**Hand-over: school robotics lab, visit notes**

The lab wants a telepresence robot: a rolling stand with a tall mast and a pan and tilt head for a video phone. Pupils who are at home or in hospital would use it to join lessons and talk to people who are standing. It needs 20 a year, one for each team. The teams assemble, alter and strip them with hex keys and spanners.

**What it has to do**
- Hold the phone's camera 1.35 to 1.7 m above the floor.
- Carry a 0.2 kg phone, 10 mm thick, in the user's own holder, 12 mm deep. The phone's middle sits 40 mm to one side of the holder's fixing, which is four holes on a 16 mm circle.
- Pan and tilt through 180° each. The caller must see ahead while driving, and look up and down.
- Reach 0.6 m/s, turn on the spot, and cross 8 mm door strips at a crawl.
- Stay upright when it starts or stops as hard as its drive allows.
- Give a still picture within 3 s of stopping.
- Run 1.5 hours at 20 W.

**Limits**
- No more than 450 mm long and 450 mm wide, to pass between desks.
- No more than 6 kg with the phone.
- Stripped for the cupboard, no single piece over 500 mm.
- Indoors, dry, on hard floors.

**What it must fit**
- The lab's TETRIX MAX parts: 8 mm holes at 16 mm pitch, 3.7 mm holes on 16 mm circles, 6-32 screws.
- The lab's 12 V, 3 Ah NiMH packs, 116 × 46 × 45.5 mm and 0.59 kg, changed without tools.
- The lab's Android control phone, 130 × 66 × 10 mm, connected by USB.
- One switch must cut battery power to every drive.

**Our side:** a general small-machine shop with machining, sheet work, welding and 3D printing, and the usual outside suppliers for castings, mouldings, springs, plating, circuit boards, motors and stock hardware.

## Design

## What a tall, light robot can bear

With the phone it weighs about 5.0 kg, or 49 N. I estimate the centre of mass at 322 mm up, 101 mm behind the driven axle and 139 mm ahead of the idlers. Three load cases follow.

- **Braking:** it tips forward at 9.81 × 101/322 = 3.1 m/s². On 100 mm wheels that is 5.0 × 3.1 × 0.05/2 = 0.39 N·m a wheel. The drive must give less than this in normal running.
- **A push at the phone, 1,507 mm up:** it tips at 49 × 101/1,507 = 3.3 N forward, 4.5 N backward and 5.4 N sideways. A steady push can load the mast no further, so stiffness governs it, not strength.
- **An 8 mm strip:** a driven wheel carries 14.2 N and must lift it over a 27 mm arm, which takes 0.39 N·m.

## Where the mast stands and what it rolls on

| Choice | Option | Result |
|---|---|---|
| Mast root | **On a raised frame, 483 mm up** | 992 mm of free mast |
| | Straight off the base deck | 1,374 mm free; bends (1,374/992)³ = 2.7 times as far |
| Mast | **Three bolted lengths, 416 + 288 + 288 mm** | Longest piece 416 mm |
| | One length | 992 mm, over the 500 mm limit |
| Undriven end | **Two fixed 102 mm wheels** | Slide sideways in turns, but cross the strip |
| | Two 40 mm castors | Strip asks 20.6 × 16/12 = 27 N; the driven pair grips with about 23 N |
| | One central castor | Nearest tipping line 79 mm from the centre of mass, not 101 mm |

Two driven wheels steer by their difference in speed.

## One channel, thirteen times

The lab's hole pattern suggests a 32 × 32 × 2 mm open channel. One 288 mm length makes the side rails, cross rails, posts, top rails, beam and two upper mast lengths. Only the lowest mast length differs. The posts lean in by 3.2°, one pitch over their length.

At a ring of holes the mast's section modulus is about 640 mm³. Above the braces, the backward push gives 4.5 N × 0.82 m = 3.7 N·m, or 6 MPa.

The weak place is the beam under the mast. An open channel twists when the head sways across it. A folded stay therefore closes the beam's open side and ties the mast's back to both top rails. Two flat braces and a gusset hold the mast along the beam. I expect about 1.7 mm of movement per newton at the head, still to be tested.

## Turning on fixed idlers

The idlers carry 20.6 N and slide sideways 240 mm behind the driven axle. With a hard tread at friction 0.4, the turn takes 20.6 × 0.4 × 0.24 = 2.0 N·m, or 0.30 N·m a driven wheel. Soft rubber at 0.8 would ask 4.0 N·m, while the driven pair's grip gives 3.8. The idlers therefore have a 95 Shore A polyurethane tread, and the driven wheels have rubber.

## Torque at each axis

| Axis | Needs | Has |
|---|---|---|
| Each driven wheel | 0.13 N·m at 1 m/s²; 0.30 turning; 0.39 on a strip | 0.55 rated, 2.2 at stall |
| Pan | About 0.0025 kg·m² × 52 rad/s² = 0.13 N·m, to reach 300°/s in 0.1 s | 0.18 rated, 0.54 at stall |
| Tilt | 0.2 × 9.81 × 0.003 = 0.006 N·m to hold the phone; about 0.0005 kg·m² × 52 rad/s² = 0.03 N·m to start it as fast as the pan | 0.18 rated, 0.54 at stall |

The motor could easily throw the robot over. Its board therefore limits each bridge to 0.7 A, which gives 0.7 × 2.2/4.5 = 0.34 N·m, below the 0.39 that tips it. For a turn on the spot or a strip at a crawl the controller raises the limit to 4.6 A, or 2.2 N·m, and the board lets it do so for forward torque only. On a flat floor that can't tip the robot: at a grip of 0.8 the driven wheels slip at 9.81 × 0.8 × 139/(240 + 0.8 × 322) = 2.2 m/s², and it tips backward at 9.81 × 139/322 = 4.2 m/s².

Each gearmotor hangs in a slit clamp under its side rail. Apart from the wheels, the clamp is the lowest part, 21.5 mm above the floor. Each idler's axle runs in two bronze bushes in a folded carrier.

## Pieces, materials and processes

At 20 robots a year nothing repays a mould or a press tool.

| Pieces | Material | Process and what it asks |
|---|---|---|
| Channels | 5052-H32, 2 mm | Pattern laser cut flat, then folded; inside radius 2 mm |
| Feet, seats, stay, carriers, servo brackets, angle plate, battery tray | 5052-H32, 2 mm | Laser cut and folded; feet have 4.2 mm holes to absorb bend scatter |
| Decks, strap, braces, flat brackets | 5052-H32, 2 mm | Laser cut, left flat |
| Motor clamps | 6061-T6 | Milled, drilled, slit |
| Hubs, stand-offs, risers | 6061-T6 | Turned and tapped |
| Axles, collars | Stainless 303 | Turned; flats milled on the axles |
| Spacers; bushes | Acetal; phosphor bronze | Turned |
| Module bases and lids | PA12 | Printed from powder, no tooling; lids tapped M2 |
| Three circuit boards | FR4 | Made and populated outside |

The sheet parts, channels and clamps are anodised. Gearmotors, servos, horns, wheels, switch, fuses, connectors and screws are bought.

## Power and leads

The pack sits in an open tray under the long deck, held by a hook and loop strap. It slides out at the idlers' end. Current passes a 20 A fuse in the pack's lead, the main switch, a second 20 A fuse and a low-voltage cut-off.

The servo leads run down inside the mast's open side, under two ties. A free loop above the mast's top takes up the pan movement. The control phone lies in a corner of the base, between the cross rail and three stand-offs.

## Building and stripping it

1. Square the base; add carriers, clamps and motors.
2. Fit decks, motor and power modules, tray and battery, then the wheels.
3. Raise posts, top rails and beam.
4. Bolt gusset and braces to the lower mast on the bench, stand it up, and set it plumb with the stay; then add the servo module.
5. Bolt splice plates to each upper length and lower it over the one below like a fork.
6. Centre the servos under power, fit the horns, the tilt horn with the angle plate already bolted to it, then run the leads.

For the cupboard, the mast comes apart at its splices. That leaves 0.9 m standing, so the lower mast must be unbolted from the beam too, and its foot and the stay taken off, as they stand 513 and 547 mm up.

## Check against the brief

| Target | Verdict |
|---|---|
| Camera 1.35–1.7 m | Met: phone's middle 1.50–1.51 m over the tilt range; a lens within 150 mm of it stays inside |
| 0.2 kg phone and holder | Met for an upright phone up to 120 mm wide, with its middle on the far side of the fixing: the fixing is 64 mm out from the pan axis, and whatever stays 43 mm out clears the pan bracket and the mast. Holder to be tested: it must let the phone stand so, and reach no more than 21 mm from its fixing towards the mast |
| 180° pan and tilt | Not shown: both joints are drawn with 90° each way, but the servo's order names no travel. It must name 195°, as the horn's 24 teeth can leave it 7.5° off centre either way |
| See ahead while driving | Met at mid-travel, where the angle plate turns the phone ahead |
| Look up and down | Met: flat on the tilt horn the phone would turn in its own plane, so an angle plate joins the user's holder to the horn, and with that travel the tilt takes the phone from straight down to straight up |
| 0.6 m/s | Met: 150 rpm gives 0.79 m/s, and under load at the 0.34 N·m limit 0.79 × (1 − 0.34/2.2) = 0.67 m/s is left |
| Turn on the spot; 8 mm strip | Torque suffices forwards, but the limit leaves the backward wheel only 0.34 N·m, less gear friction, against 0.30 N·m in a turn; to be tested, and if it stalls the idlers need a tread with less friction |
| Upright under its own drive | To be tested: the motor gives 0.34 against 0.39 N·m, but gear friction adds to it in braking. The raised limit works for forward torque only, when on a flat floor the driven wheels slip at 2.2 m/s², short of the 4.2 that tips the robot. Strips can therefore be crossed only forwards, which the lab has still to be asked about, and as their edge keeps the wheels from slipping, a jerk against one must be tried too |
| Still picture in 3 s | To be tested; if the sway lasts longer, the mast must be stiffened or damped |
| 1.5 h at 20 W | Met: 36 Wh/20 W = 1.8 h with a fresh pack; a worn one must still hold 2.5 Ah |
| 450 × 450 mm | Met: 364 × 377 mm, including a cable tie's tail; 450 × 450 mm with the skids below |
| 6 kg | Met as drawn: about 5.0 kg, estimated. The holder, skids, bumper, sensors and raised switch must share the 1.0 kg that is left |
| No piece over 500 mm | Met: the longest part is 416 mm, and the frame left standing is 490 mm high with the servo leads unplugged |
| Hex keys and spanners | Met: the module cases have M2 socket-headed screws, as tapping screws would need a screwdriver, and the 2.5 mm ties pass the 3.7 mm holes and open by a catch, without cutters. The four trimmed ties can't be threaded again, so the kit has spares cut to length |
| Lab's hole pattern | Met: the channels have 8 mm holes at 16 mm pitch and 3.7 mm holes on 16 mm circles, for 6-32 screws |
| Battery without tools; control phone | Met: strap and plugs open by hand, and the 46 mm pack slides in a tray 47 mm wide; the 130 × 66 × 10 mm phone has its place and a USB lead to the hub |
| One switch | Met for cutting the power. **Missed** as the stop, as it sits only 0.13 m above the floor: it must move up to the lower mast, clear of the wheels, and work by a downward press, as 5.5 N forward at 0.9 m tips the robot. Its box, and the way of the battery's leads up to it and back, have to be worked out |

Weak spots remain. Standing up to a knock is missed: a 3.3 N push at the phone tips the robot. Skids on four outriggers, clear of the strips, must reach the 450 mm limit. The robot leans nearly 4° forward before they touch, which takes 21 mm off their 225 mm from the centre of mass, so they hold 49 × 204/1,507 = 6.6 N forward at best, and little more than 5.4 N sideways; whether that withstands a pupil's knock has to be tested. The outriggers' mounts have to be worked out, stiff enough for the robot's weight and clear of the control phone and the pack's way out, and their mass carried into every load case. Stopping at an obstacle or a stair is missed too: the robot has no brake, bumper or range sensor. The model below doesn't have the skids, the raised switch, the bumper or the sensors yet, and all of them hold up its release. A bumper as far out as the skids and a stair-edge sensor at each end must make both bridges brake at 0.7 A directly, not through firmware, as cut bridges let it coast; driving away from that end, and the pack's way out, must stay free. From 0.79 m/s, braking at 2 × 0.34/0.05/5.0 = 2.7 m/s² takes 0.12 m, and more in reverse, where the driven wheels slip, so trials must set how far ahead the sensors look. The gentle ramp, and the cut-out when a wheel stalls or the robot leans, depend on firmware that is still to be written.

design.py (build123d, millimetres) builds the pieces and their assembly, and ends with product, the parts list, where each made piece names the folder of its shop programs. Its other words: bodies: what moves as one, the first standing still; joins: how the copies of a body hold; joints: a tree, each at 0 in the pose drawn; rolls: how it runs on the floor; cables: drawn only; order: each copy with the way it comes from, and how far; show: about six seconds of the product at work; along: threaded on before the wire is fixed; in_place: wound, tied or threaded where it sits; yearly: how many are made in a year; spec: the ratings, loads, sizes and flows of such a product; turn: leaves its place by turning; drives: what moves each axis; tools: tool points with their payload. Part 1 of 2:

FILE: design.py
"""Telepresence robot: a four-wheeled stand of perforated channel with a tall mast and a pan and tilt head.

x is the rolling direction, y runs along the axles, z is up.
"""

from collections import namedtuple
from math import asin, atan2, cos, degrees, dist, radians, sin

from build123d import *


# ---------------------------------------------------------------- sizes

# Channel and hole pattern of the TETRIX MAX building system
CHANNEL = 32
HALF = CHANNEL / 2
WALL = 2
BEND_R = 2
CORNER_R = 3
PITCH = 16
BIG_HOLE = 8
SMALL_HOLE = 3.7
RING_R = 8
DIAGONAL = RING_R * cos(radians(45))
RAIL = 288
LONG_RAIL = 416
END = RAIL / 2 - HALF  # from a rail's middle to its last ring

# Frame
BASE_Z = 67
DECK_Z = BASE_Z + CHANNEL
DECK_TOP = DECK_Z + WALL
FOOT_Z = DECK_Z + CHANNEL
LEAN = asin(PITCH / RAIL)  # each post leans in by one pitch
POST_TOP = FOOT_Z + RAIL * cos(LEAN)
TOP_RAIL_X = END - PITCH - CHANNEL
RAIL_TOP = POST_TOP + CHANNEL
BEAM_TOP = RAIL_TOP + CHANNEL
SPLICE_Z = (BEAM_TOP + LONG_RAIL, BEAM_TOP + LONG_RAIL + RAIL)
MAST_TOP = SPLICE_Z[1] + RAIL
FOOT_WIDTH, FOOT_LEG, FOOT_HOLE = 23.6, 30, 4.2  # the wide holes take up the scatter of the bend
FLAT_SPAN, FLAT_WIDTH = 64, 30
STRIP_WIDTH = 16
BRACE_SLOT = 5  # the foot hole is a slot, so that one brace serves both sides
BRACE_CROSS = (-DIAGONAL, BEAM_TOP + 13 * PITCH - DIAGONAL)
BRACE_FEET = ((-END, BEAM_TOP - HALF - RING_R), (4 * PITCH, BEAM_TOP - RING_R))
GUSSET_HEAD = (0, BEAM_TOP + RING_R)
STAY_TONGUE, STAY_SCREWS = (30, 64), (24, 56)  # behind the mast, from the beam's top
STAY_TAB, STAY_RELIEF = (12, 22), (2, 5)  # one on each side of a top rail's middle
STAY_TABS_X = [sx * TOP_RAIL_X + s * (CHANNEL - STAY_TAB[0]) / 2 for sx in (-1, 1) for s in (-1, 1)]
STAY_FEET_X = [sx * TOP_RAIL_X + s * RING_R for sx in (-1, 1) for s in (-1, 1)]

# Decks and what lies on them
LONG_DECK, LONG_DECK_RINGS, LONG_DECK_AT = (64, RAIL), (2, 8), (-32, 0)
LONG_DECK_HOLES = [(x, y) for x in (-24, 24) for y in (-END, END)] + [(0, END - RING_R)]
WIDE_DECK, WIDE_DECK_RINGS, WIDE_DECK_AT = (92, 192), (3, 6), (56, 40)  # a power plug passes between it and the cross rail
STRAP, STRAP_AT = 160, (56, -40)
STANDOFF_D, STANDOFF = 6.35, 50
STANDOFF_THREAD, STANDOFF_DRILLED = 10, 14
RISER, RISER_D, RISER_FOOT = 18, 9, 3  # under the servo controller: its top face is as wide as the washer above it, and its foot passes between the stay's tabs
STANDOFFS_AT = ((-4 * PITCH - DIAGONAL, -END - DIAGONAL, DECK_Z), (-56, -48, DECK_TOP), (-8, -80, DECK_TOP))  # one on the rail, two on the deck
PHONE, PHONE_AT, PHONE_PORT_X = (130, 66, 10), (-76.5, -90), -18
BATTERY, BATTERY_R, BATTERY_EDGE, BATTERY_AT = (116, 46, 45.5), 11.5, 1, (-24, -16)  # ten sub-C cells (IEC HR23/43), upright in two rows
TRAY, TRAY_X, TRAY_SPAN, TRAY_END = (34, 47, 57), -21, 64, 6  # the hanger's inside, which keeps the pack under the decks' screws, its place along the pack, and its flanges
TRAY_TONGUE, TRAY_LIP, TRAY_NOTCH = 28, 16, (10, 3)  # the notch passes a nut of the power module
TRAY_SCREWS_X = -24  # from the pack's middle to a ring of the long deck
TRAY_HOLES = [(TRAY_SCREWS_X + d, s * TRAY_SPAN / 2) for s in (-1, 1) for d in (-RING_R, RING_R)]
PAD, PAD_X, BAND, BAND_X = (90, 26, 2), 8, (20, 1.5), 24  # the foam under the pack and the strap round it
LEAD_FUSE, LEAD_FUSE_AT = (12, 30, 18), (4, 32)  # on the pack's end

# Screws and toothed nuts, 6-32 UNC
THREAD_D, THREAD_PITCH, TAP_DRILL = 3.5, 0.794, 2.7
HEAD_D, HEAD_H, KEY = 5.7, 3.5, 2.8
NUT_FLATS, NUT_H, NUT_WASHER = 7.9, 3.4, (8.7, 0.8)
HEAD_NUT_FLATS, HEAD_NUT_H = 6.35, 3.6  # small pattern, for the 4 mm beside a servo's case and a horn's hub
WASHER = (8, 0.8)  # captive on the medium screws, which take 0.4 N m on plastic: 15 MPa under the washer
SCREWS = {"Short screw": 9.5, "Medium screw": 12.7 - WASHER[1], "Long screw": 38.1}  # from the face that bears
SET_SCREW_D, HUB_SET_SCREW, COLLAR_SET_SCREW = 4, 8, 5
HORN_SCREW, CASE_SCREW_D, CASE_SCREW = 6, 2, 12

# Drive: a 37 mm gearmotor in a slit clamp, a hub and a dished wheel
DRIVE_X, DRIVE_D, DRIVE_WIDTH = 112, 100, 26
MOTOR_FACE_Y = 146
GEARBOX_D, GEARBOX, CAN_D, CAN, CAP_D, CAP = 37, 27, 34, 57, 36, 16
MOTOR_LENGTH = GEARBOX + CAN + CAP
SHAFT_D, SHAFT, SHAFT_FLAT, SHAFT_OFFSET = 6, 24, 2.5, 7
CLAMP_DROP = BASE_Z - DRIVE_D / 2 + SHAFT_OFFSET
CLAMP_T, CLAMP_WIDTH, CLAMP_R, CLAMP_EAR, CLAMP_SPAN, CLAMP_SLIT, CLAMP_FILLET = 10, 58, 21.5, 7.5, 48, 1.5, 2
HUB_D, HUB, PILOT_D, PILOT = 24, 9.5, 7.9, 2.5
DRIVE_SEAT = 17  # from the gearbox's face to the wheel's web
RIM_D, DISH_D, DRIVE_WEB, RIM_LIP_R, DISH_R = 92, 76, 6, 3, 1
LIGHTENING_D, LIGHTENING_R = 6, 26
BEAD_WIDTH, BEAD_DEPTH = 6, 1.5
DRIVE_CROWN = 2
EDGE = 0.5  # lead-in and broken edge

# Idlers: an axle in two bushes; the tread is of a hard grade, because it slides sideways in every turn
IDLER_D, IDLER_WIDTH, IDLER_WEB, IDLER_DISH_D, IDLER_LIP_R, TREAD_R = 102, 25, 4, 82, 1.5, 2.5
IDLER_SEAT = 52  # from the carrier's middle to the wheel's web
AXLE_D, AXLE, AXLE_OUT, AXLE_FLAT, FLAT_LENGTH = 4.76, 100, 57, 2, 8  # 3/16 inch rod
AXLE_BORE = 4.8
BUSH_D, BUSH, BUSH_FLANGE_D, BUSH_FLANGE = 7.92, 5, 10, 1  # it floats in its seat and swivels 2 degrees to line up with the axle
END_PLAY = 0.25
SPACER_D, SPACER_BORE = 9.5, 5
SPACER = IDLER_SEAT - HUB - HALF - BUSH_FLANGE - END_PLAY
COLLAR_D, COLLAR = 14, 7
COLLAR_Z = -HALF - BUSH_FLANGE - END_PLAY - COLLAR / 2
AXLE_FLATS_Z = (COLLAR_Z - 1, IDLER_SEAT - HUB / 2)

# Head: two standard servos in like brackets
SERVO, SERVO_SHAFT_X = (40, 20, 36), 10
EAR_Z, EAR, EAR_SPAN, EAR_HOLES = 27.5, 2.5, 54, (48, 10)
DOME_Z, SPLINE_Z, SPLINE_D, SPLINE_TEETH = 39, 43.5, 5.9, 24
HORN_D, HORN, HORN_Z, HORN_RECESS = 24, 3, 47.2, 1.8
BRACKET_WIDTH, BRACKET_NOTCH, BRACKET_SHIFT, BRACKET_AXIS = 62, 40.6, -8, 16
BRACKET_EARS_Y, BRACKET_LIP_Y, BRACKET_EAR, BRACKET_LIP = 12.5, -17.5, 28, 26
PAN_POSE, TILT_POSE = 2, -16
ANGLE_PLATE, HOLDER_Z = (26, 46), 32  # across and out from the tilt horn, and the middle of the ring for the phone's holder
LOAD_AT = (HALF - WALL - 17, 0, HOLDER_Z + 40)  # from the tilt horn to the middle of a video phone 10 thick, in its own holder 12 deep

# Modules: a board between a flanged base and a lid
CASE_FLOOR, CASE_WALL, CASE_TOP, CASE_R, CASE_GAP = 3, 1.8, 21, 4, 0.3
BOARD_Z, BOARD_T, BOARD_MARGIN, BOARD_HOLE = 5.5, 1.6, 2.5, 2.5
BOARD_TOP = BOARD_Z + BOARD_T
CASE_SCREW_SEAT = 2.2
CONTROLLER_BASE, CONTROLLER_LID, CONTROLLER_SPAN = (88, 80), (66, 76), 80
CONTROLLER_FLANGE = [(s * CONTROLLER_SPAN / 2, k * PITCH) for s in (-1, 1) for k in range(-2, 3)]
CONTROLLER_SCREWS = [(x, y) for x in (-27.5, 27.5) for y in (-14, 32)]
POWER_BASE, POWER_LID = (172, 104), (144, 76)
POWER_FLANGE = [(-56, -48), (56, -48), (56, 48), (-40, 48)]
POWER_SCREWS = [(x, y) for x in (-66, 66) for y in (-32, 32)] + [(0, -6)]
MOTOR_MODULE_AT, POWER_MODULE_AT, SERVO_MODULE_AT = (56, -24), (8, 72), (-64, 64)

# Sockets and plugs: body (across, high, long) and tongue (across, high, deep); their pins and contacts are left out
POLE, POLE_PLUG, POLE_TONGUE, POLE_PROUD = (7.9, 8.4, 24.6), (7.9, 8.4, 16.6), (5.5, 5, 8), 8  # Anderson PP45
USB_SOCKET, USB_PLUG, USB_TONGUE = (14.5, 7, 15), (15, 8, 20), (12, 4.5, 9)  # USB A
MINI_SOCKET, MINI_PLUG, MINI_TONGUE = (7.7, 4, 9.2), (11, 7, 13), (6.8, 3, 6)  # USB mini-B
MICRO_PLUG, MICRO_TONGUE = (10.6, 6, 16), (6.85, 1.8, 5.4)  # USB micro-B
UPRIGHT_MINI = (8.7, 5, 14.5)
SERVO_HEADER, SERVO_TONGUE, SERVO_CHANNELS, CHANNEL_PITCH = (4.6, 10, 11.8), (2.6, 7.8, 6), 6, 5.08  # a header of three pins for each channel
ENCODER_SOCKET, ENCODER_TONGUE = (4.6, 12, 13), (2.6, 10.2, 6)
PIN_PLUG, BOOT = 8, 6
CONTACT_GRIP = 0.04  # a socket's springs stand in by this
FUSE_HOLDER, FUSE, FUSE_BLADE, FUSE_PITCH = (21, 7, 7), (19.1, 5.1, 12.3), (5.2, 0.65, 6.5), 9.3  # ATO blade fuse
SWITCH, SWITCH_PITCH, ROCKER = (28, 21, 15), 10, (22, 17, 4)
PIN_HOLE, POLE_PIN, USB_LEGS, HOST_LEGS = 2.3, 21.5, 13.1, 7.3  # heavy pins in the boards: from a pole's mouth, between a socket's legs
MOTOR_POLES_X, SUPPLY_POLES_X = (-18.6, -2.8), 18.6
POLES_Y, INLET_X = -CONTROLLER_LID[1] / 2 - POLE_PROUD, POWER_LID[0] / 2 + POLE_PROUD
ENCODERS_Y = -12
MINI_AT = (-17, 36.6)
HEADER_AT = (-10, -27)
HEADERS_X = [HEADER_AT[0] + (k - (SERVO_CHANNELS - 1) / 2) * CHANNEL_PITCH for k in range(SERVO_CHANNELS)]
OUTLETS_X, OUTLETS_Y, INLET_Y = (-22, -2, 18), -29, -2
FUSE_AT, SWITCH_AT, HOST_AT = (-52, -26), (46, -23), (44, 2)
PORTS_X, PORTS_Y = (14, 28, 42, 56), 21

# Cable ties
TIE_WIDTH, TIE_T, TIE_HEAD, TIE_TAIL, TIE_ROOM = 2.5, 1, 4.5, 40, 6
TAG = (22, 7.5, 30)
SERVO_LEAD, TIE_SPAN = 2, 2 * RING_R * sin(radians(22.5))  # a tie of the head goes through two neighbours of a ring
BRACKET_TIE_AT = (-18, -7)
BRACKET_TIE_HOLES = [(BRACKET_TIE_AT[0] + s * TIE_SPAN / 2, BRACKET_TIE_AT[1]) for s in (-1, 1)]

UP, DOWN = (0, 0, 1), (0, 0, -1)
ON_FLOOR = (Align.CENTER, Align.CENTER, Align.MIN)
HANGING = (Align.CENTER, Align.CENTER, Align.MAX)
CORNERS = [(sx, sy) for sx in (-1, 1) for sy in (-1, 1)]


# ---------------------------------------------------------------- patterns and sections


def ring(x=0, y=0, count=8, start=0, radius=RING_R):
    """Centres of the holes round a large one."""
    turns = [radians(start + 360 * k / count) for k in range(count)]
    return [(x + radius * cos(t), y + radius * sin(t)) for t in turns]


def row(length, pitch, margin):
    """Evenly spaced places along a length that is centred on zero."""
    return [margin - length / 2 + k * pitch for k in range(int((length - 2 * margin) / pitch) + 1)]


def channel_holes(length):
    """Large and small holes of one face of a channel: rings and crosses take turns."""
    big = [(x, 0) for x in row(length, PITCH, HALF)]
    return big, [p for c in big[::4] for p in ring(*c)] + [p for c in big[2::4] for p in ring(*c, count=4)]


def deck_rings(counts):
    return [(x, y) for x in row(counts[0] * CHANNEL, CHANNEL, HALF) for y in row(counts[1] * CHANNEL, CHANNEL, HALF)]


def holes(plane, big, small, small_d=SMALL_HOLE):
    with BuildSketch(plane) as pattern:
        for centres, d in ((big, BIG_HOLE), (small, small_d)):
            if centres:
                with Locations(*centres):
                    Circle(d / 2)
    return pattern.sketch


def bent(plane, *corners):
    """Section of a sheet whose middle plane turns at the corners."""
    with BuildSketch(plane) as section:
        with BuildLine():
            FilletPolyline(*corners, radius=BEND_R + WALL / 2)
        trace(line_width=WALL)
    return section.sketch


def thin_edges(part, direction):
    """The edges through the sheet that lie farthest along a direction."""
    edges = part.edges().filter_by(GeomType.LINE).filter_by(lambda e: abs(e.length - WALL) < 1e-4)
    return edges.group_by(Axis((0, 0, 0), direction), tol_digits=3)[-1]


def mouths(part, d):
    return part.edges().filter_by(GeomType.CIRCLE).filter_by(lambda e: abs(e.radius - d / 2) < 1e-4)


def spline_teeth(plane):
    with BuildSketch(plane) as star:
        tips = ring(count=SPLINE_TEETH, radius=SPLINE_D / 2)
        roots = ring(count=SPLINE_TEETH, start=180 / SPLINE_TEETH, radius=SPLINE_D / 2 - 0.3)
        Polygon(*[p for pair in zip(tips, roots) for p in pair], align=None)
    return star.sketch


# ---------------------------------------------------------------- frame pieces


def channel(length, splay=0.0):
    """Along x, open toward +z; the flange at -y stands open by splay."""
    inner = HALF - WALL / 2
    s, c = sin(splay), cos(splay)
    root = (-HALF + WALL / 2 * (1 - s) / c, -inner)
    tip = (-HALF - CHANNEL * s + WALL / 2 * c, -HALF + CHANNEL * c + WALL / 2 * s)
    faces = (
        Plane((0, 0, -HALF), (1, 0, 0), DOWN),
        Plane((0, HALF, 0), (1, 0, 0), (0, 1, 0)),
        Plane((0, -HALF - HALF * s, -HALF + HALF * c), (1, 0, 0), (0, -c, -s)),
    )
    with BuildPart() as piece:
        extrude(bent(Plane.YZ, tip, root, (inner, -inner), (inner, HALF)), length / 2, both=True)
        tips = piece.edges().filter_by(lambda e: abs(e.length - WALL) < 1e-4 and e.center().Z > HALF - WALL)
        fillet(tips, CORNER_R)
        for face in faces:
            extrude(holes(face, *channel_holes(length)), -WALL, mode=Mode.SUBTRACT)
    return piece.part


def make_channel():
    return channel(RAIL)


def make_long_channel():
    return channel(LONG_RAIL)


def make_rail_seat():
    return channel(CHANNEL, LEAN)


def make_idler_carrier():
    return channel(CHANNEL)


def foot(lean):
    """An angle inside an upright's lower end; the origin is the outer lower edge of the upright's web."""
    s, c, middle = sin(lean), cos(lean), 1.5 * WALL
    corner = ((middle - WALL / 2 * s) / c, WALL / 2)
    top = (middle * c - FOOT_LEG * s, middle * s + FOOT_LEG * c)
    upright = Plane((WALL * c, 0, WALL * s), (-s, 0, c), (c, 0, s))
    with BuildPart() as piece:
        extrude(bent(Plane.XZ, top, corner, (FOOT_LEG, WALL / 2)), FOOT_WIDTH / 2, both=True)
        fillet(thin_edges(piece.part, (1, 0, 0)) + thin_edges(piece.part, UP), CORNER_R)
        for face in (Plane.XY, upright):
            extrude(holes(face, [(HALF, 0)], ring(HALF, 0, 4, 45), FOOT_HOLE), WALL, mode=Mode.SUBTRACT)
    return piece.part


def make_post_foot():
    return foot(LEAN)


def make_mast_foot():
    return foot(0)


def make_mast_stay():
    """A plate that shuts the beam's open side and ties the mast's back to both top rails; y is up, and the tabs stand toward +z"""
    floor, half = WALL / 2, TOP_RAIL_X + HALF
    with BuildPart() as piece:
        with BuildSketch() as plate:
            with Locations((0, STAY_RELIEF[1])):
                Rectangle(2 * half, CHANNEL - STAY_RELIEF[1], align=(Align.CENTER, Align.MIN))
            Rectangle(2 * (half - CHANNEL - STAY_RELIEF[0]), CHANNEL, align=(Align.CENTER, Align.MIN))
            Rectangle(STAY_TONGUE[0], CHANNEL + STAY_TONGUE[1], align=(Align.CENTER, Align.MIN))
            fillet(plate.vertices().filter_by_position(Axis.Y, CHANNEL, CHANNEL + STAY_TONGUE[1]), CORNER_R)
        extrude(amount=WALL)
        for x in STAY_TABS_X:
            extrude(bent(Plane.YZ.offset(x), (HALF, floor), (floor, floor), (floor, STAY_TAB[1])), STAY_TAB[0] / 2, both=True)
        fillet(thin_edges(piece.part, UP), CORNER_R)
        extrude(holes(Plane.XY, [], [(0, CHANNEL + z) for z in STAY_SCREWS]), WALL, mode=Mode.SUBTRACT)
        extrude(holes(Plane.XZ, [], [(x, PITCH) for x in STAY_FEET_X]), -WALL, mode=Mode.SUBTRACT)
    return piece.part


def make_flat_bracket():
    ends = [(-FLAT_SPAN / 2, 0), (FLAT_SPAN / 2, 0)]
    with BuildPart() as piece:
        with BuildSketch():
            SlotCenterToCenter(FLAT_SPAN, FLAT_WIDTH)
        extrude(amount=WALL)
        extrude(holes(Plane.XY, ends, [p for c in ends for p in ring(*c)]), WALL, mode=Mode.SUBTRACT)
    return piece.part


def strip(length, slot=0):
    places = row(length, PITCH, PITCH / 2)
    with BuildPart() as piece:
        with BuildSketch():
            RectangleRounded(length, STRIP_WIDTH, 1)
            with Locations(*[(x, 0) for x in places]):
                Circle(SMALL_HOLE / 2, mode=Mode.SUBTRACT)
            if slot:
                with Locations((places[0], 0)):
                    SlotCenterToCenter(slot, SMALL_HOLE, mode=Mode.SUBTRACT)
        extrude(amount=WALL)
    return piece.part


def make_brace():
    return strip(RAIL, BRACE_SLOT)


def make_deck_strap():
    return strip(STRAP)


def deck(size, counts, extra=()):
    rings = deck_rings(counts)
    with BuildPart() as piece:
        with BuildSketch():
            RectangleRounded(*size, CORNER_R)
        extrude(amount=WALL)
        extrude(holes(Plane.XY, rings, [*extra, *(p for c in rings for p in ring(*c))]), WALL, mode=Mode.SUBTRACT)
    return piece.part


def make_long_deck():
    return deck(LONG_DECK, LONG_DECK_RINGS, LONG_DECK_HOLES)


def make_wide_deck():
    return deck(WIDE_DECK, WIDE_DECK_RINGS)


def make_battery_tray():
    """A hanger, open at both ends, whose floor runs on as a tongue with a stop; the origin is under the pack's middle."""
    y, x, floor, top = (TRAY[1] + WALL) / 2, (BATTERY[0] + WALL) / 2, WALL / 2, TRAY[2] + WALL / 2
    end = TRAY_SPAN / 2 + TRAY_END
    with BuildPart() as piece:
        extrude(bent(Plane.YZ.offset(TRAY_X), (-end, top), (-y, top), (-y, floor), (y, floor), (y, top), (end, top)), TRAY[0] / 2, both=True)
        extrude(bent(Plane.XZ, (TRAY_X, floor), (x, floor), (x, TRAY_LIP)), TRAY_TONGUE / 2, both=True)
        lip = piece.edges().filter_by(Axis.X).filter_by(lambda e: abs(e.center().Z - TRAY_LIP) < 1e-4)
        fillet(thin_edges(piece.part, (0, 1, 0)) + thin_edges(piece.part, (0, -1, 0)) + lip, CORNER_R)
        with Locations((TRAY_SCREWS_X, end, top)):
            Box(*TRAY_NOTCH, WALL, align=(Align.CENTER, Align.MAX, Align.CENTER), mode=Mode.SUBTRACT)
        extrude(holes(Plane.XY.offset(TRAY[2]), [], TRAY_HOLES), WALL, mode=Mode.SUBTRACT)
    return piece.part


def make_standoff():
    with BuildPart() as piece:
        Cylinder(STANDOFF_D / 2, STANDOFF, align=ON_FLOOR)
        chamfer(piece.edges().filter_by(GeomType.CIRCLE), EDGE)
        for end in (Plane.XY, Plane(origin=(0, 0, STANDOFF), z_dir=DOWN)):
            with Locations(end):
                Cylinder(THREAD_D / 2, STANDOFF_THREAD, align=ON_FLOOR, mode=Mode.SUBTRACT)
                Cylinder(TAP_DRILL / 2, STANDOFF_DRILLED, align=ON_FLOOR, mode=Mode.SUBTRACT)
    return piece.part


def make_riser():
    with BuildPart() as piece:
        with Locations((0, 0, RISER)):
            Cylinder(RISER_D / 2, RISER - RISER_FOOT, align=HANGING)
        Cylinder(STANDOFF_D / 2, RISER_FOOT, align=ON_FLOOR)
        chamfer(mouths(piece.part, RISER_D) + mouths(piece.part, STANDOFF_D).sort_by(Axis.Z)[:1], EDGE)
        Hole(THREAD_D / 2)
    return piece.part


def make_servo_bracket():
    """A web with two ears for the servo on one side and a guard lip on the other; the origin is the mounting hole."""
    ears_y, lip_y, floor = BRACKET_EARS_Y - WALL / 2, BRACKET_LIP_Y + WALL / 2, WALL / 2
    web_from, web_to = BRACKET_LIP_Y + WALL + BEND_R, BRACKET_EARS_Y - WALL - BEND_R
    ear = (BRACKET_WIDTH - BRACKET_NOTCH) / 2
    with BuildPart() as piece:
        with BuildSketch(), Locations((BRACKET_SHIFT, 0)):
            half = [(SERVO[0] / 2, web_from), (BRACKET_WIDTH / 2, 0), (BRACKET_WIDTH / 2, web_to)]
            Polygon(*half, *[(-x, y) for x, y in reversed(half)], align=None)
        extrude(amount=WALL)
        extrude(bent(Plane.YZ.offset(BRACKET_SHIFT), (0, floor), (lip_y, floor), (lip_y, BRACKET_LIP)), SERVO[0] / 2, both=True)
        for side in (-1, 1):
            plane = Plane.YZ.offset(BRACKET_SHIFT + side * (BRACKET_NOTCH + ear) / 2)
            extrude(bent(plane, (0, floor), (ears_y, floor), (ears_y, BRACKET_EAR)), ear / 2, both=True)
        fillet(piece.edges().filter_by(Axis.Y).filter_by_position(Axis.Z, BRACKET_LIP, BRACKET_EAR), 1)
        extrude(holes(Plane.XY, [(0, 0)], ring(count=2) + BRACKET_TIE_HOLES), WALL, mode=Mode.SUBTRACT)
        ears = Plane((BRACKET_SHIFT, BRACKET_EARS_Y, BRACKET_AXIS), (1, 0, 0), (0, -1, 0))
        extrude(holes(ears, [], [(sx * EAR_HOLES[0] / 2, sy * EAR_HOLES[1] / 2) for sx, sy in CORNERS]), WALL, mode=Mode.SUBTRACT)
    return piece.part


def make_angle_plate():
    """It lies on the tilt horn's face, z = 0; the phone's holder goes on the leaf's inner side, which looks toward -x."""
    width, top = ANGLE_PLATE
    leaf, floor = HALF - WALL / 2, WALL / 2
    with BuildPart() as piece:
        extrude(bent(Plane.XZ, (WALL - HALF, floor), (leaf, floor), (leaf, top)), width / 2, both=True)
        fillet(thin_edges(piece.part, (-1, 0, 0)) + thin_edges(piece.part, UP), CORNER_R)
        for face in (Plane.XY, Plane((HALF - WALL, 0, HOLDER_Z), (0, 1, 0), (1, 0, 0))):
            extrude(holes(face, [(0, 0)], ring()), WALL, mode=Mode.SUBTRACT)
    return piece.part


# ---------------------------------------------------------------- running gear


def make_motor_clamp():
    """The bore is the z axis and the foot faces +y; the screw at -x draws the slit shut."""
    with BuildPart() as piece:
        with BuildSketch() as outline:
            Circle(CLAMP_R)
            with Locations((0, -CLAMP_EAR)):
                Rectangle(CLAMP_WIDTH, CLAMP_EAR + CLAMP_DROP, align=(Align.CENTER, Align.MIN))
            fillet(outline.vertices(), CLAMP_FILLET)
        extrude(amount=CLAMP_T / 2, both=True)
        Hole(GEARBOX_D / 2)
        chamfer(mouths(piece.part, GEARBOX_D), EDGE)
        with Locations(Plane.XZ), GridLocations(CLAMP_SPAN, 0, 2, 1):
            Hole(SMALL_HOLE / 2)
        Box(CLAMP_WIDTH, CLAMP_SLIT, CLAMP_T, align=(Align.MAX, Align.CENTER, Align.CENTER), mode=Mode.SUBTRACT)
    return piece.part


def hub(bore):
    """The wheel's seat is z = 0 and the pilot stands above it; the set screw comes from +x."""
    with BuildPart() as piece:
        Cylinder(HUB_D / 2, HUB, align=HANGING)
        chamfer(piece.edges().filter_by(GeomType.CIRCLE), EDGE)
        Cylinder(PILOT_D / 2, PILOT, align=ON_FLOOR)
        chamfer(piece.edges().sort_by(Axis.Z)[-1], 0.3)
        Hole(bore / 2)
        chamfer(mouths(piece.part, bore).sort_by(Axis.Z)[0], EDGE)
        with PolarLocations(RING_R, 4, 45):
            Hole(THREAD_D / 2)
        with Locations(Plane.YZ.shift_origin((0, 0, -HUB / 2))):
            Cylinder(SET_SCREW_D / 2, HUB_D, align=ON_FLOOR, mode=Mode.SUBTRACT)
    return piece.part


def make_motor_hub():
    return hub(SHAFT_D)


def make_axle_hub():
    return hub(AXLE_BORE)


def make_axle():
    """z = 0 is the carrier's middle; one flat for the hub, one for the collar."""
    with BuildPart() as piece:
        with Locations((0, 0, AXLE_OUT)):
            Cylinder(AXLE_D / 2, AXLE, align=HANGING)
        chamfer(piece.edges().filter_by(GeomType.CIRCLE), EDGE)
        with Locations(*[(AXLE_FLAT, 0, z) for z in AXLE_FLATS_Z]):
            Box(AXLE_D, AXLE_D, FLAT_LENGTH, align=(Align.MIN, Align.CENTER, Align.CENTER), mode=Mode.SUBTRACT)
    return piece.part


def make_bush():
    with BuildPart() as piece:
        Cylinder(BUSH_D / 2, BUSH, align=HANGING)
        chamfer(piece.edges().sort_by(Axis.Z)[0], EDGE)
        Cylinder(BUSH_FLANGE_D / 2, BUSH_FLANGE, align=ON_FLOOR)
        Hole(AXLE_BORE / 2)
        chamfer(mouths(piece.part, AXLE_BORE), 0.3)
    return piece.part


def make_axle_spacer():
    with BuildPart() as piece:
        Cylinder(SPACER_D / 2, SPACER, align=ON_FLOOR)
        chamfer(piece.edges().filter_by(GeomType.CIRCLE), EDGE)
        Hole(SPACER_BORE / 2)
    return piece.part


def make_axle_collar():
    with BuildPart() as piece:
        Cylinder(COLLAR_D / 2, COLLAR)
        chamfer(piece.edges().filter_by(GeomType.CIRCLE), EDGE)
        Hole(AXLE_BORE / 2)
        chamfer(mouths(piece.part, AXLE_BORE), 0.3)
        with Locations(Plane.YZ):
            Cylinder(SET_SCREW_D / 2, COLLAR_D, align=ON_FLOOR, mode=Mode.SUBTRACT)
    return piece.part


def rim(width, dish_d, web_from, web_to, lip_r):
    """A wheel's centre about z, with a groove for the tyre's bead and a hole for the hub's pilot."""
    with BuildPart() as piece:
        with BuildSketch(Plane.XZ) as section:
            with Locations((dish_d / 2, 0)):
                Rectangle((RIM_D - dish_d) / 2, width, align=(Align.MIN, Align.CENTER))
            with Locations((BIG_HOLE / 2, web_from)):
                Rectangle((dish_d - BIG_HOLE) / 2, web_to - web_from, align=Align.MIN)
            dish = section.vertices().filter_by(lambda v: abs(v.X - dish_d / 2) < 1e-4)
            lips = [v for v in dish if abs(v.Y) > width / 2 - 1e-4]
            roots = [v for v in dish if v not in lips]
            fillet(lips, lip_r)
            fillet(section.vertices().filter_by(lambda v: any((Vector(v) - Vector(r)).length < 1e-4 for r in roots)), DISH_R)
            chamfer(section.vertices().group_by(Axis.X)[-1], EDGE)
            with Locations((RIM_D / 2, 0)):
                Rectangle(2 * BEAD_DEPTH, BEAD_WIDTH, mode=Mode.SUBTRACT)
        revolve(axis=Axis.Z)
    return piece.part


def make_drive_rim():
    with BuildPart() as piece:
        add(rim(DRIVE_WIDTH, DISH_D, -DRIVE_WEB / 2, DRIVE_WEB / 2, RIM_LIP_R))
        with PolarLocations(RING_R, 8):
            Hole(SMALL_HOLE / 2)
        with PolarLocations(LIGHTENING_R, 8):
            Hole(LIGHTENING_D / 2)
    return piece.part


def make_idler_rim():
    with BuildPart() as piece:
        add(rim(IDLER_WIDTH, IDLER_DISH_D, IDLER_WIDTH / 2 - IDLER_WEB, IDLER_WIDTH / 2, IDLER_LIP_R))
        with PolarLocations(RING_R, 2, 45):
            Hole(SMALL_HOLE / 2)
    return piece.part


def make_drive_tyre():
    """A rubber band whose inner bead lies in the rim's groove."""
    bore, shoulder, width = RIM_D / 2, DRIVE_D / 2 - DRIVE_CROWN, DRIVE_WIDTH - 2 * EDGE
    with BuildPart() as piece:
        with BuildSketch(Plane.XZ) as section:
            with BuildLine():
                low, high = (shoulder, -width / 2), (shoulder, width / 2)
                Polyline(low, (bore, -width / 2), (bore, width / 2), high)
                ThreePointArc(high, (DRIVE_D / 2, 0), low)
            make_face()
            fillet(section.vertices().group_by(Axis.X)[-1], 1.2)
            with Locations((bore, 0)):
                Rectangle(2 * BEAD_DEPTH, BEAD_WIDTH)
        revolve(axis=Axis.Z)
    return piece.part


def make_idler_tyre():
    """A polyurethane tread, moulded on to the rim and into its groove."""
    bore = RIM_D / 2
    with BuildPart() as piece:
        with BuildSketch(Plane.XZ) as section:
            with Locations((bore, 0)):
                Rectangle(IDLER_D / 2 - bore, IDLER_WIDTH - 2 * EDGE, align=(Align.MIN, Align.CENTER))
            fillet(section.vertices().group_by(Axis.X)[-1], TREAD_R)
            with Locations((bore, 0)):
                Rectangle(2 * BEAD_DEPTH, BEAD_WIDTH)
        revolve(axis=Axis.Z)
    return piece.part


# ---------------------------------------------------------------- module cases and boards


def module_base(size, lid, flange, screws):
    """A plate with a ridge that locates the lid and bosses that carry the board."""
    ridge = [v - 2 * (CASE_WALL + CASE_GAP) for v in lid]
    with BuildPart() as piece:
        with BuildSketch():
            RectangleRounded(*size, CASE_R)
        extrude(amount=CASE_FLOOR)
        with BuildSketch(Plane.XY.offset(CASE_FLOOR)):
            RectangleRounded(*ridge, 2)
            Rectangle(ridge[0] - 2.4, ridge[1] - 2.4, mode=Mode.SUBTRACT)
        extrude(amount=1.5)
        with Locations(*screws):
            Cylinder(3.2, BOARD_Z, align=ON_FLOOR)
            Cylinder(2.4, CASE_SCREW_SEAT, align=ON_FLOOR, mode=Mode.SUBTRACT)
            Hole(BOARD_HOLE / 2)
        with Locations(*flange):
            Hole(2)
    return piece.part


def make_controller_base():
    return module_base(CONTROLLER_BASE, CONTROLLER_LID, CONTROLLER_FLANGE, CONTROLLER_SCREWS)


def make_power_base():
    return module_base(POWER_BASE, POWER_LID, POWER_FLANGE, POWER_SCREWS)


def module_lid(size, screws, windows, notches):
    """A cap whose bosses hold the board down. windows: (x, y, along x, along y) in the top; notches: the same and a height, in the walls."""
    rim_z, ceiling = CASE_FLOOR + CASE_GAP, CASE_TOP - CASE_WALL
    with BuildPart() as piece:
        with BuildSketch(Plane.XY.offset(rim_z)):
            RectangleRounded(*size, CASE_R)
        extrude(amount=CASE_TOP - rim_z)
        fillet(piece.edges().group_by(Axis.Z)[-1], 2.5)
        with BuildSketch():
            RectangleRounded(size[0] - 2 * CASE_WALL, size[1] - 2 * CASE_WALL, CASE_R - CASE_WALL)
        extrude(amount=ceiling, mode=Mode.SUBTRACT)
        with Locations(*[(x, y, BOARD_TOP) for x, y in screws]):
            Cylinder(2.75, ceiling - BOARD_TOP, align=ON_FLOOR)
            Cylinder(CASE_SCREW_D / 2, CASE_SCREW_SEAT + CASE_SCREW + 1.5 - BOARD_TOP, align=ON_FLOOR, mode=Mode.SUBTRACT)
        for x, y, w, h in windows:
            with Locations((x, y, ceiling)):
                Box(w + 2 * EDGE, h + 2 * EDGE, CASE_WALL, align=ON_FLOOR, mode=Mode.SUBTRACT)
        for x, y, w, h, top in notches:
            with Locations((x, y)):
                Box(w + 2 * EDGE, h + 2 * EDGE, top + EDGE, align=ON_FLOOR, mode=Mode.SUBTRACT)
    return piece.part


POLE_TOP = BOARD_TOP + POLE[1]
MINI_Z = BOARD_TOP + MINI_SOCKET[1] / 2
SUPPLY_NOTCH = (SUPPLY_POLES_X, -CONTROLLER_LID[1] / 2, 2 * POLE[0], 2 * CASE_WALL, POLE_TOP)
MINI_NOTCH = (MINI_AT[0], CONTROLLER_LID[1] / 2, MINI_PLUG[0], 2 * CASE_WALL, MINI_Z + MINI_PLUG[1] / 2)


def make_motor_lid():
    motors = (sum(MOTOR_POLES_X) / 2, -CONTROLLER_LID[1] / 2, 4 * POLE[0], 2 * CASE_WALL, POLE_TOP)
    encoders = [(x, ENCODERS_Y, *ENCODER_SOCKET[:2]) for x in MOTOR_POLES_X]
    return module_lid(CONTROLLER_LID, CONTROLLER_SCREWS, encoders, [motors, SUPPLY_NOTCH, MINI_NOTCH])


def make_servo_lid():
    return module_lid(CONTROLLER_LID, CONTROLLER_SCREWS, [(x, HEADER_AT[1], *SERVO_TONGUE[:2]) for x in HEADERS_X], [SUPPLY_NOTCH, MINI_NOTCH])


def make_power_lid():
    windows = [(*FUSE_AT, *FUSE[:2]), (*SWITCH_AT, *SWITCH[:2]), (*HOST_AT, *UPRIGHT_MINI[:2])]
    windows += [(x, OUTLETS_Y, 2 * POLE[0], POLE[1]) for x in OUTLETS_X]
    windows += [(x, PORTS_Y, USB_SOCKET[1], USB_SOCKET[0]) for x in PORTS_X]
    return module_lid(POWER_LID, POWER_SCREWS, windows, [(POWER_LID[0] / 2, INLET_Y, 2 * CASE_WALL, 2 * POLE[0], POLE_TOP)])


def board_size(lid):
    return [v - 2 * BOARD_MARGIN for v in lid]


def board(lid, screws, pairs):
    """pairs: the middle of two heavy pins, and the step from one to the other along x and y."""
    with BuildPart() as piece:
        with BuildSketch():
            RectangleRounded(*board_size(lid), BOARD_MARGIN)
            with Locations(*screws):
                Circle(BOARD_HOLE / 2, mode=Mode.SUBTRACT)
            with Locations(*[(x + s * dx / 2, y + s * dy / 2) for x, y, dx, dy in pairs for s in (-1, 1)]):
                Circle(PIN_HOLE / 2, mode=Mode.SUBTRACT)
        extrude(amount=BOARD_T)
    return piece.part


def make_motor_board():
    return board(CONTROLLER_LID, CONTROLLER_SCREWS, [(x, POLES_Y + POLE_PIN, POLE[0], 0) for x in (*MOTOR_POLES_X, SUPPLY_POLES_X)])


def make_servo_board():
    return board(CONTROLLER_LID, CONTROLLER_SCREWS, [(SUPPLY_POLES_X, POLES_Y + POLE_PIN, POLE[0], 0)])


def make_power_board():
    poles = [(INLET_X - POLE_PIN, INLET_Y, 0, POLE[0]), *[(x, OUTLETS_Y, POLE[0], 0) for x in OUTLETS_X]]
    sockets = [(*HOST_AT, HOST_LEGS, 0), *[(x, PORTS_Y, 0, USB_LEGS) for x in PORTS_X]]
    return board(POWER_LID, POWER_SCREWS, [*poles, *sockets, (*SWITCH_AT, SWITCH_PITCH, 0), (*FUSE_AT, FUSE_PITCH, 0)])


# ---------------------------------------------------------------- bought parts


def make_screw(length, washer=None):
    """washer: the diameter and thickness of one that is captive under the head."""
    seat = washer[1] if washer else 0
    with BuildPart() as piece:
        with Locations((0, 0, seat)):
            Cylinder(HEAD_D / 2, HEAD_H, align=ON_FLOOR)
        if washer:
            Cylinder(washer[0] / 2, seat, align=ON_FLOOR)
        Cylinder(THREAD_D / 2, length, align=HANGING)
        ends = piece.edges().filter_by(GeomType.CIRCLE).sort_by(Axis.Z)
        chamfer([ends[0], ends[-1]], 0.35)
        with BuildSketch(Plane.XY.offset(seat + HEAD_H)):
            RegularPolygon(KEY / 2, 6, major_radius=False)
        extrude(amount=-0.6 * HEAD_H, mode=Mode.SUBTRACT)
    return piece.part


def make_horn_screw():
    with BuildPart() as piece:
        Cylinder(2.85, 1.65, align=ON_FLOOR)
        fillet(piece.edges().sort_by(Axis.Z)[-1], 1.35)
        Cylinder(1.5, HORN_SCREW, align=HANGING)
        with BuildSketch(Plane.XY.offset(1.65)):
            RegularPolygon(1, 6, major_radius=False)
        extrude(amount=-1.1, mode=Mode.SUBTRACT)
    return piece.part


def make_case_screw():
    with BuildPart() as piece:
        Cylinder(1.9, 2, align=ON_FLOOR)
        fillet(piece.edges().sort_by(Axis.Z)[-1], 0.2)
        Cylinder(CASE_SCREW_D / 2, CASE_SCREW, align=HANGING)
        with BuildSketch(Plane.XY.offset(2)):
            RegularPolygon(0.75, 6, major_radius=False)
        extrude(amount=-1, mode=Mode.SUBTRACT)
    return piece.part


def make_set_screw(length):
    with BuildPart() as piece:
        Cylinder(SET_SCREW_D / 2, length, align=HANGING)
        chamfer(piece.edges().sort_by(Axis.Z)[0], 0.45)
        with BuildSketch():
            RegularPolygon(1, 6, major_radius=False)
        extrude(amount=-1.95, mode=Mode.SUBTRACT)
    return piece.part


def make_nut():
    """A hexagon on its captive toothed washer; two flats face x."""
    with BuildPart() as piece:
        Cylinder(NUT_WASHER[0] / 2, NUT_WASHER[1], align=ON_FLOOR)
        with BuildSketch(Plane.XY.offset(NUT_WASHER[1])):
            RegularPolygon(NUT_FLATS / 2, 6, major_radius=False, rotation=30)
        extrude(amount=NUT_H - NUT_WASHER[1])
        Hole(THREAD_D / 2)
    return piece.part


def make_head_nut():
    """A hexagon under the round collar that holds its nylon ring."""
    with BuildPart() as piece:
        with BuildSketch():
            RegularPolygon(HEAD_NUT_FLATS / 2, 6, major_radius=False)
        extrude(amount=HEAD_NUT_H - 1.2)
        Cylinder(HEAD_NUT_FLATS / 2 - 0.1, HEAD_NUT_H, align=ON_FLOOR)
        fillet(piece.edges().sort_by(Axis.Z)[-1], 0.7)
        Hole(THREAD_D / 2)
    return piece.part


def make_gearmotor():
    """The output shaft is the z axis, and the gearbox's face z = 0."""
    with BuildPart() as piece:
        for d, top, length in ((GEARBOX_D, 0, GEARBOX), (CAN_D, -GEARBOX, CAN), (CAP_D, -GEARBOX - CAN, CAP)):
            with Locations((0, -SHAFT_OFFSET, top)):
                Cylinder(d / 2, length, align=HANGING)
        ends = piece.edges().filter_by(GeomType.CIRCLE).sort_by(Axis.Z)
        chamfer([ends[0], ends[-1]], 0.8)
        with Locations((0, -SHAFT_OFFSET)), PolarLocations(15.5, 6):
            Hole(1.5, 4)
        Cylinder(6, 5, align=ON_FLOOR)
        Cylinder(SHAFT_D / 2 + 0.02, 20, mode=Mode.SUBTRACT)
    return piece.part


def make_motor_shaft():
    with BuildPart() as piece:
        with Locations((0, 0, SHAFT)):
            Cylinder(SHAFT_D / 2 - 0.01, SHAFT + 9.9, align=HANGING)
        chamfer(piece.edges().sort_by(Axis.Z)[-1], EDGE)
        with Locations((SHAFT_FLAT, 0, 7)):
            Box(SHAFT_D, SHAFT_D, SHAFT, align=(Align.MIN, Align.CENTER, Align.MIN), mode=Mode.SUBTRACT)
    return piece.part


def make_servo():
    """The output is the z axis, and the case's bottom z = 0."""
    with BuildPart() as piece:
        with BuildSketch(), Locations((SERVO_SHAFT_X, 0)):
            RectangleRounded(*SERVO[:2], 1.5)
        extrude(amount=SERVO[2])
        fillet(piece.edges().group_by(Axis.Z)[-1], 1)
        for seam in (5, 25):
            with BuildSketch(Plane.XY.offset(seam)), Locations((SERVO_SHAFT_X, 0)):
                Rectangle(*SERVO[:2])
                RectangleRounded(SERVO[0] - 0.5, SERVO[1] - 0.5, 1.25, mode=Mode.SUBTRACT)
            extrude(amount=0.3, mode=Mode.SUBTRACT)
        with BuildSketch(Plane.XY.offset(EAR_Z)), Locations((SERVO_SHAFT_X, 0)):
            RectangleRounded(EAR_SPAN, SERVO[1] - 1, 1.5)
            with GridLocations(*EAR_HOLES, 2, 2):
                Circle(2.1, mode=Mode.SUBTRACT)
        extrude(amount=EAR)
        with BuildSketch(Plane.XZ), Locations((SERVO_SHAFT_X, EAR_Z + EAR)):
            Trapezoid(EAR_SPAN - 1, 3, 25, align=(Align.CENTER, Align.MIN))
        extrude(amount=0.7, both=True)
        with BuildSketch(Plane.XY.offset(SERVO[2])), Locations((7, 0)):
            SlotOverall(32, 17)
        extrude(amount=2, taper=15)
        Cylinder(6.5, DOME_Z, align=ON_FLOOR)
        with Locations((SERVO_SHAFT_X - SERVO[0] / 2, 0, 2.7)):
            Box(4, 6, 3.5)
        with Locations((SERVO_SHAFT_X, 0)), GridLocations(SERVO[0] - 6, SERVO[1] - 6, 2, 2):
            Cylinder(1.8, 0.8, align=ON_FLOOR, mode=Mode.SUBTRACT)
        with Locations((0, 0, DOME_Z)):
            Hole(3.02, 7)
    return piece.part


def make_servo_output():
    with BuildPart() as piece:
        with Locations((0, 0, DOME_Z + 0.3)):
            Cylinder(3, 7.2, align=HANGING)
        extrude(spline_teeth(Plane.XY.offset(SPLINE_Z)), DOME_Z - SPLINE_Z)
        with Locations((0, 0, SPLINE_Z)):
            Hole(1.5, 7)
    return piece.part


def make_horn():
    """Its face is z = 0."""
    with BuildPart() as piece:
        Cylinder(HORN_D / 2, HORN, align=HANGING)
        chamfer(piece.edges().filter_by(GeomType.CIRCLE), 0.3)
        Cylinder(4, HORN_Z - DOME_Z - 0.7, align=HANGING)
        extrude(spline_teeth(Plane.XY.offset(SPLINE_Z - HORN_Z)), -HORN_Z, mode=Mode.SUBTRACT)
        CounterBoreHole(1.6, 3.05, HORN_RECESS)
        with PolarLocations(RING_R, 4):
            Hole(SMALL_HOLE / 2)
    return piece.part


def make_battery():
    with BuildPart() as piece:
        with BuildSketch():
            RectangleRounded(*BATTERY[:2], BATTERY_R)
        extrude(amount=BATTERY[2])
        fillet(piece.edges().group_by(Axis.Z)[0] + piece.edges().group_by(Axis.Z)[-1], BATTERY_EDGE)
    return piece.part


def make_battery_pad():
    with BuildPart() as piece:
        Box(*PAD, align=ON_FLOOR)
    return piece.part


def make_battery_strap():
    """A band round the pack, the pad and the tray's tongue, whose underside is z = 0; its lapped ends are left out"""
    seat = WALL + PAD[2]
    half = [(TRAY_TONGUE / 2, 0), (BATTERY[1] / 2, seat), (BATTERY[1] / 2, seat + BATTERY[2])]
    with BuildPart() as piece:
        with BuildSketch(Plane.YZ) as loop:
            Polygon(*half, *[(-y, z) for y, z in reversed(half)], align=None)
            fillet(loop.vertices().filter_by(lambda v: v.Y > WALL), BATTERY_EDGE)
            inside = loop.sketch_local
            offset(amount=BAND[1])
            add(inside, mode=Mode.SUBTRACT)
        extrude(amount=BAND[0] / 2, both=True)
    return piece.part


def make_battery_fuse():
    """A holder with a cap over its blade fuse; its back is x = 0, and the lead passes along y."""
    with BuildPart() as piece:
        Box(*LEAD_FUSE, align=(Align.MIN, Align.CENTER, Align.CENTER))
        fillet(piece.edges().filter_by(Axis.Z), 2)
        with BuildSketch(), Locations((LEAD_FUSE[0] / 2, 0)):
            Rectangle(*LEAD_FUSE[:2])
            RectangleRounded(LEAD_FUSE[0] - 1, LEAD_FUSE[1] - 1, 1.5, mode=Mode.SUBTRACT)
        extrude(amount=0.5, mode=Mode.SUBTRACT)
    return piece.part


def gripping(tongue):
    return tongue[0] - CONTACT_GRIP, tongue[1] - CONTACT_GRIP, tongue[2]


def make_phone():
    with BuildPart() as piece:
        with BuildSketch():
            RectangleRounded(*PHONE[:2], 8)
        extrude(amount=PHONE[2])
        fillet(piece.edges().group_by(Axis.Z)[0], 3)
        fillet(piece.edges().group_by(Axis.Z)[-1], 1)
        with Locations((0, 0, PHONE[2])):
            Box(PHONE[0] - 30, PHONE[1] - 9, 0.2, align=HANGING, mode=Mode.SUBTRACT)
        with Locations(Plane((PHONE_PORT_X, PHONE[1] / 2, PHONE[2] / 2), (1, 0, 0), (0, 1, 0))):
            Box(*gripping(MICRO_TONGUE), align=HANGING, mode=Mode.SUBTRACT)
    return piece.part


def make_socket(size, tongue, count=1, pitch=0):
    """Its mouth is z = 0, and looks toward +z."""
    with BuildPart() as piece:
        Box(*size, align=HANGING)
        with GridLocations(pitch, 0, count, 1):
            Box(*gripping(tongue), align=HANGING, mode=Mode.SUBTRACT)
    return piece.part


def make_plug(size, tongue, boot=None):
    """Its shoulder is z = 0; boot: the plane on which the lead's sleeve stands."""
    with BuildPart() as piece:
        Box(*size, align=ON_FLOOR)
        fillet(piece.edges().filter_by(Axis.Z), 2 if boot else 0.3)
        Box(*tongue, align=HANGING)
        if boot:
            with Locations(boot):
                Cone(2.9, 2.2, BOOT, align=ON_FLOOR)
    return piece.part


def make_pin_plug(tongue):
    with BuildPart() as piece:
        Box(*tongue[:2], PIN_PLUG, align=ON_FLOOR)
        Box(*tongue, align=HANGING)
    return piece.part


def make_fuse():
    with BuildPart() as piece:
        Box(*FUSE, align=ON_FLOOR)
        fillet(piece.edges().filter_by(Axis.Z), 1.5)
        with GridLocations(FUSE_PITCH, 0, 2, 1):
            Box(*FUSE_BLADE, align=HANGING)
    return piece.part

def make_switch():
    with BuildPart() as piece:
        Box(*SWITCH, align=ON_FLOOR)
        with BuildSketch(Plane.XZ), Locations((0, SWITCH[2])):
            Polygon((-ROCKER[0] / 2, 0), (ROCKER[0] / 2, 0), (ROCKER[0] / 2, ROCKER[2]), (0, 1.5), (-ROCKER[0] / 2, 1), align=None)
        extrude(amount=ROCKER[1] / 2, both=True)
    return piece.part


def make_tie(flange_room=0, web_room=0, tail=None):
    """A loop round a channel's corner at -y, -z, through one hole of the flange and one of the web."""
    y, z = -HALF - flange_room, -HALF - web_room
    head = (0, y - TIE_T, -RING_R) if not flange_room else (0, -HALF + WALL, z - TIE_T)
    with BuildPart() as piece:
        with BuildSketch(Plane.YZ) as loop:
            with Locations((y, z)):
                Rectangle(-TIE_T / 2 - y, -RING_R - TIE_T / 2 - z, align=Align.MIN)
            fillet(loop.vertices().group_by(Axis.X)[0].sort_by(Axis.Y)[0], BEND_R + WALL)
            inside = loop.sketch_local
            offset(amount=TIE_T)
            add(inside, mode=Mode.SUBTRACT)
        extrude(amount=TIE_WIDTH / 2, both=True)
        with Locations(Plane(head, (1, 0, 0), (0, 0, -1) if flange_room else (0, -1, 0)).offset(-TIE_T / 2)):
            Box(TIE_HEAD, TIE_HEAD, TIE_HEAD - TIE_T, align=ON_FLOOR)
        if tail:
            root = Vector(head) + ((0, 0, -1) if flange_room else (0, -1.5, 0))
            with Locations(Plane(root, Vector(tail).cross(Vector(0, 1, 0)), tail)):
                Box(TIE_WIDTH, TIE_T, TIE_TAIL, align=ON_FLOOR)
    return piece.part


def make_head_tie():
    """A loop through two holes of a sheet whose face is z = 0; it holds a lead that runs along x on that face."""
    with BuildPart() as piece:
        with BuildSketch(Plane.YZ) as loop:
            Rectangle(TIE_SPAN - TIE_T, WALL + SERVO_LEAD)
            inside = loop.sketch_local
            offset(amount=TIE_T)
            add(inside, mode=Mode.SUBTRACT)
        extrude(amount=TIE_WIDTH / 2, both=True)
        with Locations((0, 0, -WALL)):
            Box(TIE_HEAD, TIE_HEAD, TIE_HEAD - TIE_T, align=HANGING)
    return piece.part


def make_lead_tag():
    """A flag of tape folded round a twin lead."""
    with BuildPart() as piece:
        with BuildSketch():
            Circle(TAG[1] / 2)
            SlotOverall(TAG[0], 1.2)
            Circle(TAG[1] / 2 - 0.6, mode=Mode.SUBTRACT)
        extrude(amount=TAG[2] / 2, both=True)
    return piece.part


# ---------------------------------------------------------------- places


def frame(origin, z=UP, x=(1, 0, 0)):
    return Plane(origin, x, z).location


def point(place, x=0, y=0, z=0):
    return tuple((place * Pos(x, y, z)).position)


def way(place, x=0, y=0, z=1):
    return tuple(Vector(point(place, x, y, z)) - place.position)


def on_front(at, toward, layer):
    """A flat piece on the mast's and the beam's front, its x axis from one hole toward another."""
    return frame((at[0], -HALF - layer * WALL, at[1]), (0, -1, 0), (toward[0] - at[0], 0, toward[1] - at[1]))


def brace_place(layer):
    spanned = round(dist(BRACE_FEET[layer], BRACE_CROSS) / PITCH) * PITCH
    return on_front(BRACE_CROSS, BRACE_FEET[layer], layer) * Rot(Z=180) * Pos((RAIL - PITCH) / 2 - spanned, 0, 0)


SIDES = (-1, 1)
SIDE_RAILS = [frame((0, s * END, BASE_Z + HALF), (0, -s, 0)) for s in SIDES]
CROSS_RAILS = [frame((s * END, 0, DECK_Z + HALF), (-s, 0, 0), (0, 1, 0)) for s in SIDES]
POST_FEET = [frame((sx * (END - HALF), sy * END, FOOT_Z), UP, (sx, 0, 0)) for sx, sy in CORNERS]
UPRIGHT = frame((0, 0, 0), (1, 0, 0), UP)  # a channel standing on a foot
POSTS = [f * Rot(Y=-degrees(LEAN)) * UPRIGHT * Pos(RAIL / 2, 0, HALF) for f in POST_FEET]
SEATS = [frame((sx * TOP_RAIL_X, sy * END, POST_TOP - HALF), DOWN, (0, -sx, 0)) for sx, sy in CORNERS]
TOP_RAILS = [frame((s * TOP_RAIL_X, 0, POST_TOP + HALF), (-s, 0, 0), (0, 1, 0)) for s in SIDES]
BEAM = frame((0, 0, RAIL_TOP + HALF), (0, 1, 0))
MAST_FOOT = frame((HALF, 0, BEAM_TOP), UP, (-1, 0, 0))
LOWER_MAST = MAST_FOOT * UPRIGHT * Pos(LONG_RAIL / 2, 0, HALF)
UPPER_MASTS = [frame((0, 0, z + RAIL / 2), (-1, 0, 0), UP) for z in SPLICE_Z]
SPLICES = [frame((0, s * HALF, z + PITCH), (0, s, 0), UP) for z in SPLICE_Z for s in SIDES]
GUSSET = on_front(GUSSET_HEAD, BRACE_FEET[1], 0) * Rot(Z=-degrees(atan2(2 * RING_R, FLAT_SPAN))) * Pos(FLAT_SPAN / 2, RING_R)
BRACES = [brace_place(0), brace_place(1)]
STAY = frame((0, HALF, RAIL_TOP), (0, 1, 0), (-1, 0, 0))
TRAY_PLACE = Pos(*BATTERY_AT, DECK_Z - TRAY[2] - WALL)
BATTERY_PLACE = TRAY_PLACE * Pos(0, 0, WALL + PAD[2])
LEAD_FUSE_PLACE = BATTERY_PLACE * Pos(BATTERY[0] / 2, *LEAD_FUSE_AT)
PHONE_PLACE = Pos(*PHONE_AT, DECK_TOP)

MOTORS = [frame((DRIVE_X, s * MOTOR_FACE_Y, DRIVE_D / 2), (0, s, 0), (-s, 0, 0)) for s in SIDES]
CLAMPS = [frame((DRIVE_X, s * END, BASE_Z - CLAMP_DROP), (0, -1, 0)) for s in SIDES]
DRIVE_HUBS = [m * Pos(0, 0, DRIVE_SEAT) for m in MOTORS]
DRIVE_WHEELS = [h * Pos(0, 0, DRIVE_WEB / 2) for h in DRIVE_HUBS]
CARRIERS = [frame((-END, s * END, BASE_Z - HALF), DOWN) for s in SIDES]
AXLES = [frame((-END, s * END, BASE_Z - HALF), (0, s, 0), (-s, 0, 0)) * Rot(Z=-45) for s in SIDES]
BUSHES = [a * Rot(X=turn) * Pos(0, 0, HALF) for a in AXLES for turn in (0, 180)]
IDLER_HUBS = [a * Pos(0, 0, IDLER_SEAT) for a in AXLES]
IDLER_WHEELS = [h * Pos(0, 0, IDLER_WEB - IDLER_WIDTH / 2) for h in IDLER_HUBS]
RADIAL = Rot(Y=90)
HUB_SET_SCREWS = [h * Pos(flat + HUB_SET_SCREW, 0, -HUB / 2) * RADIAL for hubs, flat in ((DRIVE_HUBS, SHAFT_FLAT), (IDLER_HUBS, AXLE_FLAT)) for h in hubs]
COLLAR_SET_SCREWS = [a * Pos(AXLE_FLAT + COLLAR_SET_SCREW, 0, COLLAR_Z) * RADIAL for a in AXLES]

IN_BRACKET = frame((BRACKET_SHIFT - SERVO_SHAFT_X, BRACKET_EARS_Y - EAR_Z, BRACKET_AXIS), (0, 1, 0))
PAN_BRACKET = frame((0, -HALF, MAST_TOP - HALF), (0, -1, 0))
PAN_SERVO = PAN_BRACKET * IN_BRACKET
PAN_OUTPUT = PAN_SERVO * Rot(Z=180 + PAN_POSE)
TILT_BRACKET = PAN_OUTPUT * Pos(0, 0, HORN_Z)
TILT_SERVO = TILT_BRACKET * IN_BRACKET
TILT_OUTPUT = TILT_SERVO * Rot(Z=TILT_POSE)
HORNS = [o * Pos(0, 0, HORN_Z) for o in (PAN_OUTPUT, TILT_OUTPUT)]

MOTOR_MODULE = Pos(*MOTOR_MODULE_AT, DECK_TOP)
POWER_MODULE = Pos(*POWER_MODULE_AT, DECK_TOP)
SERVO_MODULE = Pos(*SERVO_MODULE_AT, RAIL_TOP + RISER) * Rot(Z=-90)
RISERS = [SERVO_MODULE * Pos(s * CONTROLLER_SPAN / 2, -PITCH, -RISER) for s in SIDES]
CASE_SCREWS = [
    module * frame((x, y, CASE_SCREW_SEAT), DOWN)
    for module, screws in ((MOTOR_MODULE, CONTROLLER_SCREWS), (SERVO_MODULE, CONTROLLER_SCREWS), (POWER_MODULE, POWER_SCREWS))
    for x, y in screws
]

# Pairs of power poles, by their mouths: two motors and the supply of the motor controller, the servo controller's supply, the battery's inlet, three outlets
POLE_Z = BOARD_TOP + POLE[1] / 2
